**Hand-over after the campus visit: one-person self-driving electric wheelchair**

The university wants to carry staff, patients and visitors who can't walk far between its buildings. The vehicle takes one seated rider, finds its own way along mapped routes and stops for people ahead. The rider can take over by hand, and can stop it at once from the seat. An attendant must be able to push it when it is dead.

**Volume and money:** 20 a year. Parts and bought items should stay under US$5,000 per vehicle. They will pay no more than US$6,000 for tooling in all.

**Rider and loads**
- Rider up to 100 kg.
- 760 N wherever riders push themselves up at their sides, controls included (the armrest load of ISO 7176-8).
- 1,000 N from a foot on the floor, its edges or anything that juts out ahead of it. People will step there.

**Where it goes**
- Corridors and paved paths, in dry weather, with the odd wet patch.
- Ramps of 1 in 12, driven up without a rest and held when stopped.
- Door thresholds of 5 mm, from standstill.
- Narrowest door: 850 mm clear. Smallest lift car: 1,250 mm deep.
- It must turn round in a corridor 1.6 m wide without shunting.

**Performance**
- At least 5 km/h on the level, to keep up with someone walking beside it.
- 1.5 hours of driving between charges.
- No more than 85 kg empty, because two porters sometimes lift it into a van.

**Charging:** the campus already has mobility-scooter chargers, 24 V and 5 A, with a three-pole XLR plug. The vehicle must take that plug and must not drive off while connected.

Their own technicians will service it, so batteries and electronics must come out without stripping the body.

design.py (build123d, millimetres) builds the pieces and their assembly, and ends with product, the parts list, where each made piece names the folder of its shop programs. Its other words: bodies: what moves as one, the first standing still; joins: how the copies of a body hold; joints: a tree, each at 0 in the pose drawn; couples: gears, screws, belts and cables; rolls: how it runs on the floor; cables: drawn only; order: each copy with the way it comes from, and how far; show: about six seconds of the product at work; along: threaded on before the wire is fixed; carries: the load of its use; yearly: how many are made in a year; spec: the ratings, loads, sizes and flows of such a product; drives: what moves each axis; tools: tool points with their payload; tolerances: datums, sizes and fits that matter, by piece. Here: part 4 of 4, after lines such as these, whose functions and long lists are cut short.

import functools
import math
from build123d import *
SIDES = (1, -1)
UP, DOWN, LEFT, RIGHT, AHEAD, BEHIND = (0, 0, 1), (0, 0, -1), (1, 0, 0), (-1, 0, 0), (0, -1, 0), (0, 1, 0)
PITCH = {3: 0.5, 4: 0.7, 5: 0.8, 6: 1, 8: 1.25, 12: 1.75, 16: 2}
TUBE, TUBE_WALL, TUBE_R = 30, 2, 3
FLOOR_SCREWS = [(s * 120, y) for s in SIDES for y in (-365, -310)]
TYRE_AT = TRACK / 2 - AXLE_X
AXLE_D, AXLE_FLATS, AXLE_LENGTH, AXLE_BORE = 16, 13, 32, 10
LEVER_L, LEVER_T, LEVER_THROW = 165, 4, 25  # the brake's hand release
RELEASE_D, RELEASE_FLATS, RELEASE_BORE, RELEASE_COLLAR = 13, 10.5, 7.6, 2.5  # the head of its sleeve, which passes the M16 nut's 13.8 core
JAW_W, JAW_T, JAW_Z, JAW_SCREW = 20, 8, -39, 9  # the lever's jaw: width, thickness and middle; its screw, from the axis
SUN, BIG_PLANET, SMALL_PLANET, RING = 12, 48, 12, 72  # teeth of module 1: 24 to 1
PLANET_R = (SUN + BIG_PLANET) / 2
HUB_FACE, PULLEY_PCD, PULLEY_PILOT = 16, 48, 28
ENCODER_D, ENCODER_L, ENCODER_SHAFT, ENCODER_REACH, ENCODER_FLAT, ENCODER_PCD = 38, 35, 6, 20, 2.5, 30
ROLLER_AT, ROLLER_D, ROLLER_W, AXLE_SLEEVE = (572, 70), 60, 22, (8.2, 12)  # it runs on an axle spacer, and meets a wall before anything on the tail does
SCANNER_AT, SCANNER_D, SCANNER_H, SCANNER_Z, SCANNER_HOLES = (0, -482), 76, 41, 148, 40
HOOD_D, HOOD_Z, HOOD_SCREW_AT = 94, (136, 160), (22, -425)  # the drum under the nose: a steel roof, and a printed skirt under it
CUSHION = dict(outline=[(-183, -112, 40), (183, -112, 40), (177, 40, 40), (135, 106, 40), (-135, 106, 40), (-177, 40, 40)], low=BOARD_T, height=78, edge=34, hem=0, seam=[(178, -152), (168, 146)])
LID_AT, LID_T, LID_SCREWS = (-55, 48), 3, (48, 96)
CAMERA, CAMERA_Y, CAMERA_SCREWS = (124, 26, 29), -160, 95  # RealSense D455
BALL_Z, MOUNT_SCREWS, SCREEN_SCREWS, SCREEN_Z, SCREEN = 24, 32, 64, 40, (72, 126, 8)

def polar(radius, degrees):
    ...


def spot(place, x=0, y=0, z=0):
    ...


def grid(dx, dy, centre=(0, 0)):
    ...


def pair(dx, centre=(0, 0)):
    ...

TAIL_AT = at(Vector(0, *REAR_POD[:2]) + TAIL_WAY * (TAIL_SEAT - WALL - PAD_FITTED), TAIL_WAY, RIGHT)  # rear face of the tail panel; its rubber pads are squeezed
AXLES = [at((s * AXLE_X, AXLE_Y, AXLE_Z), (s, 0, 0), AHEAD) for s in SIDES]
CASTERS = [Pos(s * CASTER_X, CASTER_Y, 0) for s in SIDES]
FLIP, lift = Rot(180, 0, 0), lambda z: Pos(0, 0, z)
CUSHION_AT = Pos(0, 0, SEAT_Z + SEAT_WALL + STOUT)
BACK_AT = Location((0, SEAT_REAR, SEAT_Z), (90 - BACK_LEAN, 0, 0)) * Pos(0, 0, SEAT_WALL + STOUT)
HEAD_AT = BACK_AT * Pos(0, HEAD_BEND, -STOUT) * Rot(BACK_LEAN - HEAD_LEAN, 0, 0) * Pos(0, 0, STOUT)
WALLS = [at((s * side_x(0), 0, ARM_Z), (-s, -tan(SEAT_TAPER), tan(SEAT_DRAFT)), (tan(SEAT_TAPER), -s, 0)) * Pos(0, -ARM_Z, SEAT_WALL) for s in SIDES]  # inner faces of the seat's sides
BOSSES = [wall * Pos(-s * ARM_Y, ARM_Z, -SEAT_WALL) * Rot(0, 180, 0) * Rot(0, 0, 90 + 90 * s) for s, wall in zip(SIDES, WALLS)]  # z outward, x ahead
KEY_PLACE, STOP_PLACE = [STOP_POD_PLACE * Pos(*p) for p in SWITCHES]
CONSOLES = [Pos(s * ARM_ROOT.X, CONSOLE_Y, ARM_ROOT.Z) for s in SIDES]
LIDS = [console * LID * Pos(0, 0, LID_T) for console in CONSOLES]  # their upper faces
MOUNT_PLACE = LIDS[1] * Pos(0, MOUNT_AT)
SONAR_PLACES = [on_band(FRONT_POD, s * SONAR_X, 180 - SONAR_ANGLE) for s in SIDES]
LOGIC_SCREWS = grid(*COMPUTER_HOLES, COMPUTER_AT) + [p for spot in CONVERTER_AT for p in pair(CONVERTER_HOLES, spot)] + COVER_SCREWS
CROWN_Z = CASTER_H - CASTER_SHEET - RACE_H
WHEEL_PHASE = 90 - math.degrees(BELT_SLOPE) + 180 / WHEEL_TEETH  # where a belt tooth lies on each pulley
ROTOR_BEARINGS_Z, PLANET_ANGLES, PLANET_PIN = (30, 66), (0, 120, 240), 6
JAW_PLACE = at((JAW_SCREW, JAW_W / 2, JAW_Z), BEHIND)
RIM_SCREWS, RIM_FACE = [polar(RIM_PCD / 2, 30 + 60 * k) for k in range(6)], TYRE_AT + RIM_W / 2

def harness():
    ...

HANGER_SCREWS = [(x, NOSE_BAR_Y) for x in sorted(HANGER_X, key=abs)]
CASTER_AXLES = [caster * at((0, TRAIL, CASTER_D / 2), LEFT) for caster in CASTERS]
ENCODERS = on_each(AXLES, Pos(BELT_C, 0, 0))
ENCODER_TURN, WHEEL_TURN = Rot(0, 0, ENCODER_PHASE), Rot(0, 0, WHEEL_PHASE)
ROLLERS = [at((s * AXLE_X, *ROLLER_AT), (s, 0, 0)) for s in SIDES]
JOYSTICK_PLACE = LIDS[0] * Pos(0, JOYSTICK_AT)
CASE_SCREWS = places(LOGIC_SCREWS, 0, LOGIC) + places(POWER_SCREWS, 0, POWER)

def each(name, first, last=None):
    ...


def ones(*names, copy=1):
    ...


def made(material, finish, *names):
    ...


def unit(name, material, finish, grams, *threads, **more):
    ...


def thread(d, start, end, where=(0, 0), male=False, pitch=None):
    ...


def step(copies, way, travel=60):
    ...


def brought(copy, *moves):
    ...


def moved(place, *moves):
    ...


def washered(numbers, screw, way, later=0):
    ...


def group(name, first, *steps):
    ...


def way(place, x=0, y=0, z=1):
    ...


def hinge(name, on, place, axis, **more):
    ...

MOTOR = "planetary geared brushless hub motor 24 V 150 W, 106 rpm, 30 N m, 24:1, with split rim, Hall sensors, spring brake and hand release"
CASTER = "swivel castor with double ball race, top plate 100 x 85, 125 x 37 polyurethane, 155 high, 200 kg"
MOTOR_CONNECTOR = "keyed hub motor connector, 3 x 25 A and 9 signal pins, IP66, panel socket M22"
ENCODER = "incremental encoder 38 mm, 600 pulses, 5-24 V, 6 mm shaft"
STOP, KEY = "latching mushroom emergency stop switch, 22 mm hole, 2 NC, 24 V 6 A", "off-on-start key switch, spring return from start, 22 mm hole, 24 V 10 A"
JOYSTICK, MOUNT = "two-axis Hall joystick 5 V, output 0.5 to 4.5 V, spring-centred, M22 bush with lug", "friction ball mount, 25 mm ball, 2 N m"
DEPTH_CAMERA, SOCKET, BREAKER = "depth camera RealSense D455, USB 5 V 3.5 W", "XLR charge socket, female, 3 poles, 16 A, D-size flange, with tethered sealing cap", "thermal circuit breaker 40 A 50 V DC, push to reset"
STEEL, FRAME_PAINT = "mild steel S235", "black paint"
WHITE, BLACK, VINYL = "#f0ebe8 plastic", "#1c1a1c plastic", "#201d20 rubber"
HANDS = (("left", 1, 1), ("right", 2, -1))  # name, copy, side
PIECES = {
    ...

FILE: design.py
    **made("plywood", "plywood", "Cushion board", "Backrest board"),
    **made("plywood", FRAME_PAINT, "Headrest board", "Liner board"),
    **made("foam", "grey rubber", "Cushion foam", "Backrest foam", "Headrest foam", "Left liner foam", "Right liner foam", "Battery pad", "Seat washer"),
    **made("leather", VINYL, "Cushion cover", "Backrest cover", "Headrest cover", "Left liner cover", "Right liner cover"),
    **made("FR4", "green plastic", "Encoder board", "Fuse board"),
    # Machine screws without a lock nut have a nylon locking patch, which the standard's name doesn't say
    **{f"Screw {size}": {"bought": f"ISO7380 {size}", "finish": "blackened steel"} for size in "M3x8 M3x10 M4x8 M4x10 M4x12 M4x20 M5x12 M5x16 M6x12 M6x16 M6x20 M6x25 M8x16 M8x30".split()},
    **{name: {"bought": standard} for name, standard in {
        "Bolt M8x20": "ISO4017 M8x20", "Caster bolt": "ISO4017 M8x16", "Roller bolt": "ISO4017 M8x45", "Lock nut": "ISO7040 M8", "Axle nut": "ISO7040 M16",
        "Axle washer": "ISO7089 M16", "Washer M8": "ISO7089 M8", "Washer M4": "ISO7089 M4", "Fairing peg": "ISO4762 M6x8", "Guard screw": "TAPPING 2.9x16",
        "Set screw": "ISO4026 M3x5", "Insert": "INSERT M3x4", "Clinch nut M4": "CLINCH M4", "Clinch nut M6": "CLINCH M6", "Standoff": "STANDOFF M3x10",
        "Rim screw": "ISO7380 M5x12", "Stop pod screw": "TAPPING 2.9x16"}.items()},
    **{name: {"bought": standard, "finish": "blackened steel"} for name, standard in {"Tapping screw": "TAPPING 2.9x9.5", "Floor screw": "ISO10642 M4x10", "Washer M6": "ISO7089 M6"}.items()},
    "Arm dowel": unit("hardened dowel pin 5 m6 x 20, steel, ISO 8734", "hardened steel, 60 HRC", "ground steel", 3.08),
    "Blind rivet": unit("aluminium blind rivet 4 x 10, head countersunk 90 degrees", "aluminium", "aluminium", 0.8, set=True),
    "Rivet nut": unit("blind rivet nut M5, flat head, steel, set in 2 mm", "steel", "zinc steel", 1.96, thread(5, -TUBE_WALL, -9), set=True),
    "Tee nut": unit("tee nut M6 x 9, four prongs, steel", "steel", "zinc steel", 3.8, thread(6, -7.7, 1.3)),  # its prongs, which grip the plywood, are not drawn
    "Liner coin": unit("hook-and-loop coin 22 mm, both halves, self-adhesive", "PA6", BLACK, 0.5),
    "Boss cap": unit("blanking plug for a 32 mm bore, head 38", "rubber", "black rubber", 3),
    "Sensor lead tie": unit("nylon ratchet tie, 4.8 wide, drawn round a 30 mm square tube and a lead", "PA6", BLACK, 1.3, flexible=True),
    "Terminal boot": unit("insulating boot for an M5 or M6 terminal post", "rubber", "black rubber", 1.5),
    "Thumb screw": unit("knurled thumb screw M6 x 16, with collar, head 24 x 15", "steel", "blackened steel", 29, thread(6, 0, -16, male=True)),
    "Tube plug": unit("tube end plug or cap, plug for tube 30 x 30 x 1-2.5", "polyethylene", BLACK, 4.9),
    "Grommet": unit("rubber grommet for a 20 mm hole, 20 x 15, 2 mm panel", "rubber", "black rubber", 2),
    "Deck grommet": unit("rubber membrane grommet for a 25 mm hole, 3 mm panel, stretches over a plug and seals on its leads", "rubber", "black rubber", 4),
    "Caster top": unit(CASTER, "zinc steel", "zinc steel", 304),
    "Caster fork": unit(CASTER, "zinc steel", "zinc steel", 430),
    "Caster wheel": unit(CASTER, "rubber", "dark grey rubber", 358),
    "Tyre": unit("solid foam-cored rubber tyre 300 x 55", "rubber", "black rubber", 900),
    "Motor axle": unit(MOTOR, "steel", "steel", 620, thread(16, -3, -AXLE_LENGTH, male=True)),
    "Motor stator": unit(MOTOR, "steel", "copper", 240),
    "Motor brake": unit(MOTOR, "steel", "blackened steel", 260),
    "Release sleeve": unit(MOTOR, "steel", "steel", 22),
    "Brake lever": unit(MOTOR, "steel", "red paint", 115, {"male": False, "d": 4, "pitch": PITCH[4], "from": [JAW_SCREW, -RELEASE_FLATS / 2, JAW_Z], "to": [JAW_SCREW, -JAW_W / 2, JAW_Z]}),
    "Motor rotor": unit(MOTOR, "steel", "steel", 220),
    "Motor planet": unit(MOTOR, "PA6", "white plastic", 15),
    "Motor pinion": unit(MOTOR, "hardened steel", "steel", 10),
    "Motor ring gear": unit(MOTOR, "hardened steel", "steel", 75),
    "Rotor bearing": unit(MOTOR, "steel", "steel", 6),
    "Hub bearing": unit(MOTOR, "steel", "steel", 38),
    "Stub bearing": unit(MOTOR, "steel", "steel", 30),
    "Motor hub": unit(MOTOR, "aluminium", "dark grey paint", 1020, *(thread(4, HUB_FACE, HUB_FACE + 9, polar(PULLEY_PCD / 2, a + WHEEL_PHASE)) for a in PLANET_ANGLES),
                      *(thread(5, RIM_FACE, RIM_FACE - 14, p) for p in RIM_SCREWS)),
    "Rim ring": unit(MOTOR, "aluminium", "dark grey paint", 130),
    "Motor cover": unit(MOTOR, "aluminium", "dark grey paint", 310),
    "Motor socket": unit(MOTOR_CONNECTOR, "PA6", BLACK, 12, thread(22, 0, 9, male=True, pitch=1.5)),
    "Motor socket nut": unit(MOTOR_CONNECTOR, "PA6", BLACK, 2.5, thread(22, 0, -6, pitch=1.5)),
    "Motor plug": unit(MOTOR_CONNECTOR, "PVC", BLACK, 10),
    "Timing belt": unit("timing belt round-tooth 2 mm, 6 wide, endless, 280 long, 140 teeth", "rubber", "black rubber", 2.1, flexible=True),
    "Encoder": unit(ENCODER, "aluminium", "aluminium", 110, *(thread(3, 0, -7, polar(ENCODER_PCD / 2, a)) for a in PLANET_ANGLES)),
    "Encoder shaft": unit(ENCODER, "stainless steel", "steel", 8),
    "Battery": unit("sealed lead-acid battery 12 V 20 Ah, M5 posts", "ABS", "dark grey plastic", 5900),
    "Computer": unit("embedded graphics computer in a finned case, 9-20 V 25 W, with inertial sensor", "aluminium", "dark grey paint", 720),
    "Converter 16 V": unit("DC-DC converter 24 V to 16 V 4 A, potted", "aluminium", "aluminium", 170),
    "Converter 5 V": unit("DC-DC converter 24 V to 5 V 5 A, potted", "aluminium", "aluminium", 170),
    "Motor driver": unit("two-channel brushless motor driver 24 V, 2 x 20 A, potted, with enable input, low-side brake output, inhibit input and serial port", "aluminium", "blue paint", 480),
    "Contactor": unit("DC contactor 50 A, coil 24 V 4 W", "PBT", BLACK, 210),
    "Feed fuse": unit("covered blade fuse holder with two 6.3 mm push-on tabs and a 10 A fuse, 32 V", "PBT", BLACK, 22),
    "Breaker": unit(BREAKER, "PBT", BLACK, 24, thread(11, 0, 12, male=True, pitch=1)),
    "Breaker nut": unit(BREAKER, "brass", "chrome", 1.5, thread(11, 0, 2.5, pitch=1)),
    "Charge socket": unit(SOCKET, "PA6", BLACK, 12),
    "Charge socket cap": unit(SOCKET, "rubber", "black rubber", 3),
    "Key switch": unit(KEY, "PA6", BLACK, 12, thread(22, 0, -12, male=True, pitch=1.5)),
    "Key": unit(KEY, "brass", "chrome", 20),
    "Key switch nut": unit(KEY, "PA6", BLACK, 2.5, thread(22, 0, -6, pitch=1.5)),
    "Key switch contacts": unit(KEY, "PA6", "grey plastic", 24),
    "Stop button": unit(STOP, "PA6", "yellow plastic", 14, thread(22, 0, -13, male=True, pitch=1.5)),
    "Stop button head": unit(STOP, "PA6", "red plastic", 14),
    "Stop button nut": unit(STOP, "PA6", BLACK, 4, thread(22, 0, -6, pitch=1.5)),
    "Stop button contacts": unit(STOP, "PA6", "grey plastic", 28),
    "Joystick": unit(JOYSTICK, "PA6", BLACK, 32, thread(22, 0, -14, male=True, pitch=1.5)),
    "Joystick handle": unit(JOYSTICK, "PA6", BLACK, 12),
    "Joystick nut": unit(JOYSTICK, "PA6", BLACK, 2.5, thread(22, 0, -6, pitch=1.5)),
    "Laser scanner": unit("360 degree laser scanner, 18 m, USB 5 V 2.5 W", "PC", BLACK, 190, *(thread(3, 0, 6, p) for p in grid(SCANNER_HOLES, SCANNER_HOLES))),
    "Sonar": unit("ultrasonic distance sensor 14 x 50, with built-in driver and amplifier, 5 V, trigger and echo", "aluminium", BLACK, 16),
    "Depth camera": unit(DEPTH_CAMERA, "aluminium", "aluminium", 106, *(thread(4, 0, 7, p) for p in pair(CAMERA_SCREWS))),
    "Camera glass": unit(DEPTH_CAMERA, "glass", BLACK, 10),
    "Screen": unit("touch screen 5 inch, USB 5 V 4 W", "PC", BLACK, 190, *(thread(4, 0, 6, (0, s * SCREEN_SCREWS / 2)) for s in SIDES)),
    "Mount socket": unit(MOUNT, "PA6-GF30", BLACK, 48, *(thread(4, 0, 7, p) for p in pair(MOUNT_SCREWS))),
    "Mount ball": unit(MOUNT, "aluminium", BLACK, 38),
    "Belt reel": unit("retracting lap belt, reel with 1 m of 38 mm webbing and tongue", "steel", BLACK, 380, thread(8, 0, 11)),
    "Belt buckle": unit("lap belt buckle on a steel stalk", "steel", BLACK, 190, thread(8, 0, 14)),
}

LOGIC_NUTS, POWER_NUTS, FLOOR_NUTS = (1, len(LOGIC_SCREWS)), (len(LOGIC_SCREWS) + 1, len(CASE_SCREWS)), (len(CASE_SCREWS) + 1, len(CASE_SCREWS) + len(FLOOR_SCREWS))
SOCKET_M4, SCREEN_M4, CONSOLE_M4 = [each("Screw M4x8", len(CASE_SCREWS) + k, len(CASE_SCREWS) + k + 1) for k in (1, 3, 5)]
BODIES = {"frame": ["Rail-1"], "screen": ["Mount ball-1", "Screen-1", *SCREEN_M4], "joystick": ["Joystick handle-1"], "stop button": ["Stop button head-1"], "key": ["Key-1"]}
JOINTS = [
    {"name": "screen", "type": "ball", "on": "frame", "moves": "screen", "at": list(spot(MOUNT_PLACE, 0, 0, BALL_Z)), "axis": way(LIDS[1]), "range": [-30, 30], "holds_by": ["Mount socket-1", "Mount ball-1"]},
    # The joystick keeps no setting: its own spring returns it to the middle
    {"name": "joystick", "type": "ball", "on": "frame", "moves": "joystick", "at": list(spot(JOYSTICK_PLACE, 0, 0, 9)), "axis": way(LIDS[0]), "range": [-18, 18], "holds_by": ["Joystick-1", "Joystick handle-1"]},
    {"name": "stop button", "type": "slide", "on": "frame", "moves": "stop button", "at": list(spot(STOP_PLACE)), "axis": way(STOP_PLACE, z=-1), "range": [0, 5], "holds_by": ["Stop button-1", "Stop button head-1"]},
    hinge("key", "frame", KEY_PLACE, way(KEY_PLACE, z=-1), range=[0, 90], holds_by=["Key switch-1", "Key-1"]),
]
COUPLES, DRIVES, JOINS, SIDE_STEPS = [], [], [], []
for hand, n, s in HANDS:
    pairs, triples, out, inward = (2 * n - 1, 2 * n), (3 * n - 2, 3 * n), (s, 0, 0), (-s, 0, 0)
    axle, encoder, caster, fours, rim_screws = AXLES[n - 1], ENCODERS[n - 1], CASTERS[n - 1], (4 * n - 3, 4 * n), each("Rim screw", 6 * n - 5, 6 * n)
    BODIES |= {
        f"{hand} wheel": ones("Motor hub", "Motor cover", "Motor ring gear", "Rim ring", "Tyre", "Wheel pulley", copy=n) + each("Screw M4x12", *triples) + rim_screws,
        f"{hand} rotor": [f"Motor rotor-{n}"],
        **{f"{hand} planet {k + 1}": ones("Motor planet", "Motor pinion", copy=triples[0] + k) for k in range(3)},
        f"{hand} brake release": ones("Release sleeve", "Brake lever", "Screw M4x20", copy=n),
        f"{hand} encoder": ones("Encoder shaft", "Encoder pulley", "Insert", "Set screw", copy=n),
        f"{hand} swivel": [f"Caster fork-{n}"],
        f"{hand} caster wheel": [f"Caster wheel-{n}"],
        f"{hand} roller": [f"Anti-tip roller-{n}"],
    }
    JOINTS += [
        hinge(f"{hand} wheel", "frame", axle * lift(TYRE_AT), LEFT),
        hinge(f"{hand} rotor", "frame", axle * lift(50), LEFT),
        *[hinge(f"{hand} planet {k + 1}", "frame", axle * Pos(*polar(PLANET_R, a), 80), LEFT) for k, a in enumerate(PLANET_ANGLES)],
        hinge(f"{hand} brake release", "frame", axle, RIGHT, range=[0, LEVER_THROW], holds_by=ones("Motor axle", "Release sleeve", copy=n)),  # pushed down from under the tail, it frees the wheel
        hinge(f"{hand} encoder", "frame", encoder, LEFT),
        hinge(f"{hand} swivel", "frame", caster * lift(CROWN_Z), UP),
        hinge(f"{hand} caster wheel", f"{hand} swivel", CASTER_AXLES[n - 1], LEFT),
        hinge(f"{hand} roller", "frame", ROLLERS[n - 1] * lift(ROLLER_W / 2), LEFT),
    ]
    COUPLES += [
        *[{"follows": f"{hand} planet {k + 1}", "drive": f"{hand} wheel", "ratio": RING / SMALL_PLANET, "between": [pinion, f"Motor ring gear-{n}"], "unit": True} for k, pinion in enumerate(each("Motor pinion", *triples))],
        {"follows": f"{hand} rotor", "drive": f"{hand} planet 3", "ratio": -BIG_PLANET / SUN, "between": [f"Motor rotor-{n}", f"Motor planet-{3 * n}"], "unit": True},
        {"follows": f"{hand} encoder", "drive": f"{hand} wheel", "between": [f"Encoder pulley-{n}", f"Wheel pulley-{n}"], "belt": f"Timing belt-{n}"},
    ]
    DRIVES.append({"joint": f"{hand} wheel", "by": [f"Motor stator-{n}", f"Motor rotor-{n}"], "rated": 13.5, "peak": 30, "speed": 636, "brake": True})
    JOINS += [
        *[[f"Rail-{n}", other, "weld"] for other in ["Nose bar-1", "Caster bar-1", "Tail panel-1", *each("Cross bar", 1, 3), f"Motor plate-{n}", *each(f"{hand.title()} outrigger", 1, 3)]],  # MIG, in a jig
        *[[bush, f"Cross bar-{n}", "weld"] for bush in each("Frame bush", *pairs)], [f"Frame bush-{n + 4}", f"Cross bar-{n + 1}", "weld"],
        *[[f"Caster plate-{n}", tube, "weld"] for tube in (f"Rail-{n}", "Nose bar-1", "Caster bar-1")],
        *[[rib, outrigger, "weld"] for rib in each("Sill rib", *fours) for outrigger in (f"{hand.title()} outrigger-3", f"{hand.title()} outrigger-1")],
        *[[rib, "Nose bar-1", "weld"] for rib in each("Nose rib", *pairs)], ["Battery tray-1", f"Cross bar-{n + 1}", "weld"],
        *[[other, f"Seat rib-{n}", "weld"] for other in ("Seat tie-1", f"{hand.title()} arm bracket-1", f"Belt bracket-{n}")],  # butt welds, bevelled by hand and dressed flush
        [f"Arm tube-{n}", f"Arm boss-{n}", "weld"],  # TIG
        [f"{hand.title()} arm bracket-1", "Seat shell-1", "glue"],  # elastic polyurethane adhesive on primer, over rail and upright; the shell's side springs out for the bead
        *[[other, f"Arm boss-{n}", "press"] for other in [*each("Arm dowel", *pairs), f"Boss cap-{n}"]],
        [f"Tyre-{n}", f"Motor hub-{n}", "press"], [f"Tube plug-{n}", f"Rail-{n}", "press"],
        [f"Insert-{n}", f"Encoder pulley-{n}", "press"],  # knurled, and set hot
        *[[boot, f"Battery-{n}", "press"] for boot in each("Terminal boot", *pairs)], [f"Terminal boot-{n + 4}", "Contactor-1", "press"], [f"Hatch tongue-{n}", "Hatch-1", "glue"],
        *[[f"Sensor lead tie-{k}", f"Rail-{n}", "tie"] for k in (n, n + 2, n + 4)],
        *[[other, f"{hand.title()} fairing-1", "glue"] for other in [f"Sonar-{n}", *each("Pod disc", *pairs)]],
        *[[coin, other, "glue"] for coin in each("Liner coin", *fours) for other in (f"Liner board-{n}", "Seat shell-1")],
        [f"{hand.title()} liner foam-1", f"Liner board-{n}", "glue"], [f"{hand.title()} liner cover-1", f"Liner board-{n}", "glue"],
    ]
    SIDE_STEPS += [
        step(ones("Caster top", "Caster fork", "Caster wheel", copy=n), DOWN), step(each("Washer M8", fours[0] + 4, fours[1] + 4), DOWN, 25), step(each("Caster bolt", *fours), DOWN, 25),
        group(f"{hand} pulley", f"Encoder pulley-{n}", step(f"Insert-{n}", way(encoder * ENCODER_TURN, 1, 0, 0))),
        group(f"{hand} encoder", f"Encoder holder-{n}", step(ones("Encoder", "Encoder shaft", copy=n), inward), step(each("Screw M3x10", *triples), out),
              step(f"@{hand} pulley", out), step(f"Set screw-{n}", way(encoder * ENCODER_TURN, 1, 0, 0))),
        step(f"@{hand} encoder", inward), step(each("Washer M4", *pairs), inward), step(each("Screw M4x12", 5 + 2 * n, 6 + 2 * n), inward),
        group(f"{hand} wheel", ones("Motor axle", "Motor stator", "Motor brake", "Release sleeve", "Motor rotor", "Hub bearing", "Stub bearing", "Motor hub", "Motor cover", "Motor ring gear", copy=n)
              + each("Rotor bearing", *pairs) + each("Motor planet", *triples) + each("Motor pinion", *triples),
              step(f"Tyre-{n}", out, 100), step(f"Rim ring-{n}", out, 80), step(rim_screws, out), step(f"Wheel pulley-{n}", inward, 80), step(each("Screw M4x12", *triples), inward),
              step(f"Axle washer-{n}", inward), step(f"Axle nut-{n}", inward),  # over the plug, along the lead and over the sleeve's head
              step(f"Brake lever-{n}", BEHIND), step(f"Screw M4x20-{n}", way(axle * JAW_PLACE))),
        step(f"@{hand} wheel", DOWN, 250),  # up the slot with its nut slack, and its lever, lead and plug on
        {"put": [f"Timing belt-{n}"], "in_place": "wound"},  # endless: it is hung on the wheel's pulley first, and slipped over the encoder's with the holder slack
        brought(f"Belt guard-{n}", (0, -140, 0), (0, 0, -100)), step(each("Guard screw", *pairs), inward, 30),
        *[step(copy, out) for copy in (f"Axle spacer-{n}", f"Anti-tip roller-{n}", f"Washer M8-{2 * n - 1}", f"Roller bolt-{n}")], step(f"Washer M8-{2 * n}", inward), step(f"Lock nut-{n}", inward),
    ]

PADS = (("Cushion", CUSHION_AT, (1, 4)), ("Backrest", BACK_AT, (2, 3, 5, 6)), ("Headrest", HEAD_AT, (7, 8)))  # with their tee nuts
JOINS += [
    *[[f"Post-{k}", other, "weld"] for k in range(1, 5) for other in (f"Pedestal foot-{k}", "Top plate-1")],
    *[[boss, "Top plate-1", "weld"] for boss in each("Seat boss", 1, 4)],
    *[[nut, sheet, "press"] for sheet, nuts in (("Floor plate-1", each("Clinch nut M4", *FLOOR_NUTS)), ("Top plate-1", each("Clinch nut M6", 1, 4)), ("Tail panel-1", each("Clinch nut M6", 5, 8)),
                                                ("Logic tray-1", each("Clinch nut M4", *LOGIC_NUTS) + each("Standoff", 1, 4)),
                                                ("Power tray-1", each("Clinch nut M4", *POWER_NUTS) + each("Standoff", 5, 9))) for nut in nuts],
    *[[f"Rivet nut-{k + 1}", tube, "crimp"] for k, tube in enumerate(["Rail-1", "Rail-1", "Rail-2", "Rail-2"] * 2 + ["Nose bar-1"] * len(HANGER_SCREWS))],
    *[[other, "Tail panel-1", "glue"] for other in each("Tail pad", 1, 4) + each("Sonar", 3, 4)],
    *[[pad, "Battery tray-1", "glue"] for pad in each("Battery pad", 1, 6)], *[[pad, "Battery strap-1", "glue"] for pad in each("Battery pad", 7, 10)],
    ["Mat-1", "Deck-1", "glue"], ["Scanner bracket-1", "Nose bar-1", "weld"],
    *[[f"{pad} {layer}-1", f"{pad} board-1", "glue"] for pad, _, _ in PADS for layer in ("foam", "cover")],  # the covers are also stapled
    *[[f"Tee nut-{k}", f"{pad} board-1", "press"] for pad, _, nuts in PADS for k in nuts],
]
REARWARD, FORWARD = way(TAIL_AT), way(TAIL_AT, z=-1)

ORDER = [
    {"put": ["Rail-1"]},
    step(["Nose bar-1", "Caster bar-1", *each("Cross bar", 1, 3)], UP), step("Rail-2", RIGHT), step([*each("Frame bush", 1, 6), *each("Caster plate", 1, 2), "Scanner bracket-1"], DOWN), step(each("Nose rib", 1, 4), AHEAD),
    step("Battery tray-1", DOWN, 150), step(each("Motor plate", 1, 2), DOWN, 150), step(each("Left outrigger", 1, 3) + each("Right outrigger", 1, 3), UP),
    *[step([f"Sill rib-{k}", f"Sill rib-{k + 4}"], UP) for k in range(1, 5)], step("Tail panel-1", REARWARD),
    step(each("Clinch nut M6", 5, 8), FORWARD, 20), step(each("Rivet nut", 5, 8), UP), step(each("Rivet nut", 1, 4) + each("Rivet nut", 9, 12), DOWN), step(each("Tube plug", 1, 2), AHEAD), step(each("Tail pad", 1, 4), REARWARD),
    step(each("Battery pad", 1, 6), UP, 160),
    group("floor", "Floor plate-1", step(each("Clinch nut M4", *FLOOR_NUTS), DOWN)), step("@floor", UP), step(each("Blind rivet", 1, 8), UP),
    *SIDE_STEPS, {"put": each("Sensor lead tie", 1, 6), "in_place": "tied"}, step(each("Sonar", 3, 4), REARWARD, 80),
    step(ones("Charge socket", "Charge socket cap"), REARWARD), step(each("Screw M3x8", 10, 11), REARWARD), step("Breaker-1", FORWARD), step("Breaker nut-1", REARWARD),
    group("logic tray", "Logic tray-1", step(each("Clinch nut M4", *LOGIC_NUTS) + each("Standoff", 1, 4), DOWN), step(["Grommet-1", *ones("Computer", "Converter 16 V", "Converter 5 V", "Encoder board")], UP, 80),
          step(each("Screw M3x8", 1, 4), UP), step("Board cover-1", UP), step(each("Screw M4x8", *LOGIC_NUTS), UP, 80)),
    group("power tray", "Power tray-1", step(each("Clinch nut M4", *POWER_NUTS) + each("Standoff", 5, 9) + each("Motor socket", 1, 2), DOWN), step(each("Motor socket nut", 1, 2), UP),
          step([*each("Grommet", 2, 3), *ones("Motor driver", "Contactor", "Feed fuse", "Fuse board")], UP, 120), step(each("Screw M3x8", 5, 9) + each("Terminal boot", 5, 6), UP, 120),
          step("Fuse cover-1", UP, 120), step(each("Screw M4x8", *POWER_NUTS), UP, 120)),
    group("pedestal", "Top plate-1", step(each("Post", 1, 4), DOWN), step(each("Pedestal foot", 1, 4), DOWN), step(each("Seat boss", 1, 4), UP), step(each("Clinch nut M6", 1, 4), DOWN)),
    step("@pedestal", UP, 150), step(each("Bolt M8x20", 1, 4), UP, 80),
    group("scanner", "Scanner hood-1", step("Laser scanner-1", DOWN), step(each("Screw M3x10", 7, 10), UP)),
    step(["@scanner"], DOWN, 100), step(ones("Left chin", "Right chin"), DOWN, 100), step(each("Screw M5x16", 1, 6), DOWN),
    group("deck", "Deck-1", step(each("Deck grommet", 1, 3), UP)),
    step("@deck", UP, 400), step(each("Floor screw", 1, 4), UP), *washered(range(5, 9), "Screw M6x12", UP), step("Mat-1", (0, -0.6, 0.8), 200),
    *[item for hand, n, s in HANDS for item in (
        group(f"{hand} fairing", f"{hand.title()} fairing-1", step(each("Pod disc", 2 * n - 1, 2 * n), (s, 0, 0)), step(f"Sonar-{n}", way(SONAR_PLACES[n - 1]), 80)),
        step(f"Fairing peg-{n}", (s, 0, 0)), step(f"@{hand} fairing", (s, 0, 0), 150), *washered((2 * n - 1, 2 * n), "Screw M6x12", (s, 0, 0)), *washered([n], "Screw M6x16", REARWARD, 8),
        group(f"{hand} arm", f"Arm boss-{n}", step(f"Arm tube-{n}", AHEAD), step(each("Arm dowel", 2 * n - 1, 2 * n), way(BOSSES[n - 1], z=-1))),
        group(f"{hand} liner", f"Liner board-{n}", *[step(f"{hand.title()} liner {layer}-1", way(WALLS[n - 1])) for layer in ("foam", "cover")],
              step(each("Liner coin", 4 * n - 3, 4 * n), way(WALLS[n - 1], z=-1))))],
    *[group(pad.lower(), f"{pad} board-1", step([f"Tee nut-{k}" for k in nuts], way(place)), *[step(f"{pad} {layer}-1", way(place), 100) for layer in ("foam", "cover")]) for pad, place, nuts in PADS],
    group("seat frame", "Seat tie-1", step(each("Seat rib", 1, 2), UP), step(ones("Left arm bracket", "Right arm bracket") + each("Belt bracket", 1, 2), UP)),

    group("stop", "Stop pod-1", *[item for switch, head in (("Stop button", "Stop button head"), ("Key switch", "Key")) for item in (
        step(ones(switch, head), way(STOP_PLACE)), brought(f"{switch} nut-1", *moved(STOP_PLACE, (0, 0, -22), (0, -70, 0))), brought(f"{switch} contacts-1", *moved(STOP_PLACE, (0, 0, -4), (0, -70, 0))))]),
    group("seat", "Seat shell-1", step("@seat frame", (0, -0.6, 0.8), 150), step("@stop", way(WALLS[1], z=-1)), step(each("Stop pod screw", 1, 4), way(WALLS[1]))),
    step(each("Seat washer", 1, 4), UP), step("@seat", UP, 100), step(each("Screw M8x30", 1, 4), UP),
    # The arms' leads are threaded while caps, liners and cushion are off.
    *[item for hand, n, _ in HANDS for item in (step(f"@{hand} arm", way(BOSSES[n - 1])), step(each("Screw M6x16", 2 * n + 1, 2 * n + 2), way(BOSSES[n - 1])),
                                                step(f"Boss cap-{n}", way(BOSSES[n - 1])), step(f"@{hand} liner", way(WALLS[n - 1]), 100))],
    step("Belt buckle-1", RIGHT), step("Belt reel-1", LEFT), step("Screw M8x16-1", LEFT), step("Screw M8x16-2", RIGHT),
    brought("@cushion", (0, 0, 14), (0, -500, 0)), *washered((1, 4), "Screw M6x25", DOWN, 10),
    step("@backrest", (0, -0.28, 0.96), 400), *washered((2, 3, 5, 6), "Screw M6x25", way(BACK_AT, z=-1), 10),
    step("@headrest", way(HEAD_AT), 100), step(each("Screw M6x20", 1, 2), way(HEAD_AT, z=-1)),
    group("camera", "Camera bracket-1", step(ones("Depth camera", "Camera glass"), AHEAD), step(each("Screw M4x10", 1, 2), BEHIND)),
    group("joystick", "Joystick lid-1", step(ones("Joystick", "Joystick handle"), way(LIDS[0])), step("Joystick nut-1", way(LIDS[0], z=-1))),
    group("screen", ones("Mount socket", "Mount ball"), step("Screen-1", way(LIDS[1])), step(SCREEN_M4, way(LIDS[1], z=-1)),
          step("Screen lid-1", way(LIDS[1], z=-1)), step(SOCKET_M4, way(LIDS[1], z=-1))),
    step(each("Console", 1, 2), AHEAD, 100), step("@camera", DOWN), step(each("Washer M4", 5, 6), DOWN), step(each("Screw M4x12", 11, 12) + CONSOLE_M4, DOWN),
    step("@joystick", way(LIDS[0])), step("@screen", way(LIDS[1])), step(each("Tapping screw", 1, 8), way(LIDS[0]), 20),
    # Both trays and the batteries go in last, as they come out for service: the logic tray from below, the others through the hatch.
    step("@logic tray", DOWN, 100), step(each("Screw M5x12", 1, 4), DOWN),
    step("@power tray", UP, 300), step(each("Screw M5x12", 5, 8), UP, 120), step(each("Motor plug", 1, 2), DOWN),
    *[brought(battery, (0, 0, 240), (0, 480, 0)) for battery in each("Battery", 1, 2)], step(each("Terminal boot", 1, 4), UP, 30),
    group("strap", "Battery strap-1", step(each("Battery pad", 7, 10), DOWN)), brought("@strap", (0, 0, 100), (0, 480, 0)), *[brought(bolt, (0, 0, 100), (0, 500, 0)) for bolt in each("Bolt M8x20", 5, 6)],
    group("hatch", "Hatch-1", step(each("Hatch tongue", 1, 2), DOWN, 20)), brought("@hatch", (0, 20, 0), (0, 520, 190)), step(each("Thumb screw", 1, 2), REARWARD),
]

product = {
    "name": "Autonomous single-passenger transporter",
    "yearly": 20,
    "pieces": PIECES,
    "bodies": BODIES,
    "joins": JOINS,
    "joints": JOINTS,
    "couples": COUPLES,
    "drives": DRIVES,
    "rolls": {"along": list(AHEAD), "wheels": [[f"{hand} {wheel}", f"{tyre}-{n}"] for wheel, tyre in (("wheel", "Tyre"), ("caster wheel", "Caster wheel")) for hand, n, _ in HANDS]},
    "tools": [{"on": "Cushion cover-1", "at": list(spot(CUSHION_AT, 0, 30, CUSHION["height"])), "payload_kg": 100}],
    "carries": [{"on": ["Cushion board-1"], "newtons": 1000}, {"on": ["Floor plate-1"], "newtons": 1000}, {"on": each("Sill rib", 2, 4), "newtons": 1000}],  # seated, and stepping aboard
    # 24 V: two batteries in series, 20 Ah -> 40 A breaker -> contactor -> motor driver, on 6 mm2 wire; 2 x 15 A at peak torque.
    # Motors: each has one lead through its axle to a socket under the power tray. Three phase wires of 2.5 mm2 (6 A/mm2 at the 15 A peak) go on to the driver, and beside them a lead
    #   for the Hall sensors and the release lever's switch, which bars that channel; the brake coil (24 V, 0.4 A) goes to the fuse board.
    # 24 V control, 6 A: contactor's stud -> 6 mm2 -> 10 A feed fuse -> 1.5 mm2 with a ferrule, as is the return -> fuse board -> key switch beside the right armrest -> fuses.
    # Stop, 2 A: first contact of the stop button -> run relay, which the key's start position pulls in and which then holds itself -> contactor coil, the driver's enable input,
    #   and second contact -> both brake coils, whose return the driver switches. The motors' bus can't feed the brakes; a stop drops all three, and releasing the button starts nothing.
    #   The relay's second contact tells the encoder board, so the goal and the speed are cleared. A resistor charges the driver's bus before the contactor closes.
    # Charging, 5 A: capped female socket -> its own 7.5 A fuse, ahead of the key -> feed fuse -> breaker -> batteries; the socket's third pole goes to the driver's inhibit input.
    # 16 V, 4 A: fuse board -> converter -> computer, whose USB ports feed and read the depth camera, the laser scanner and the screen.
    # 5 V, 5 A: fuse board -> converter -> encoder board, which feeds and reads both encoders, all four sonars and the joystick, reports over USB and commands the driver's serial port.
    # Leads from the seat and the body unplug at the trays; their plugs pass the 15 mm bores of the arms, the bosses and the grommets.
    # A lead of several cores is drawn as one cable; lugs, the boards' plugs, and the 150 mm of slack that lets the logic tray down are not drawn
    "cables": harness(),
    "tolerances": {"together": [["Arm boss", f"{hand.title()} arm bracket"] for hand, _, _ in HANDS]},  # each boss is reamed for its dowels on its own bracket, and stays with it
    "order": ORDER,
    "show": [
        {"move": {"key": 90, "screen.tilt": 18}, "seconds": 0.8},
        {"move": {"key": 45}, "seconds": 0.2},
        {"move": {"roll": 1000}, "seconds": 2},
        {"move": {"roll": 880, "left swivel": 180, "right swivel": -180}, "seconds": 1},
        {"move": {"roll": 300}, "seconds": 1.5},
        {"move": {"stop button": 5, "screen.tilt": 0}, "seconds": 0.5},
    ],
    "spec": {"grams": 70000, "volts": 24, "watts": 300,
             "loads": [{"on": "Arm tube-1", "newtons": 760, "way": list(DOWN), "at": list(spot(CONSOLES[0], 0, LID_AT[0]))},  # the rider pushes up on a console: the armrest load of ISO 7176-8
                       {"on": "Scanner bracket-1", "newtons": 1000, "way": list(DOWN), "at": [0, SCANNER_AT[1] - HOOD_D / 4, HOOD_Z[1]]}]},  # a foot on the scanner's roof
}
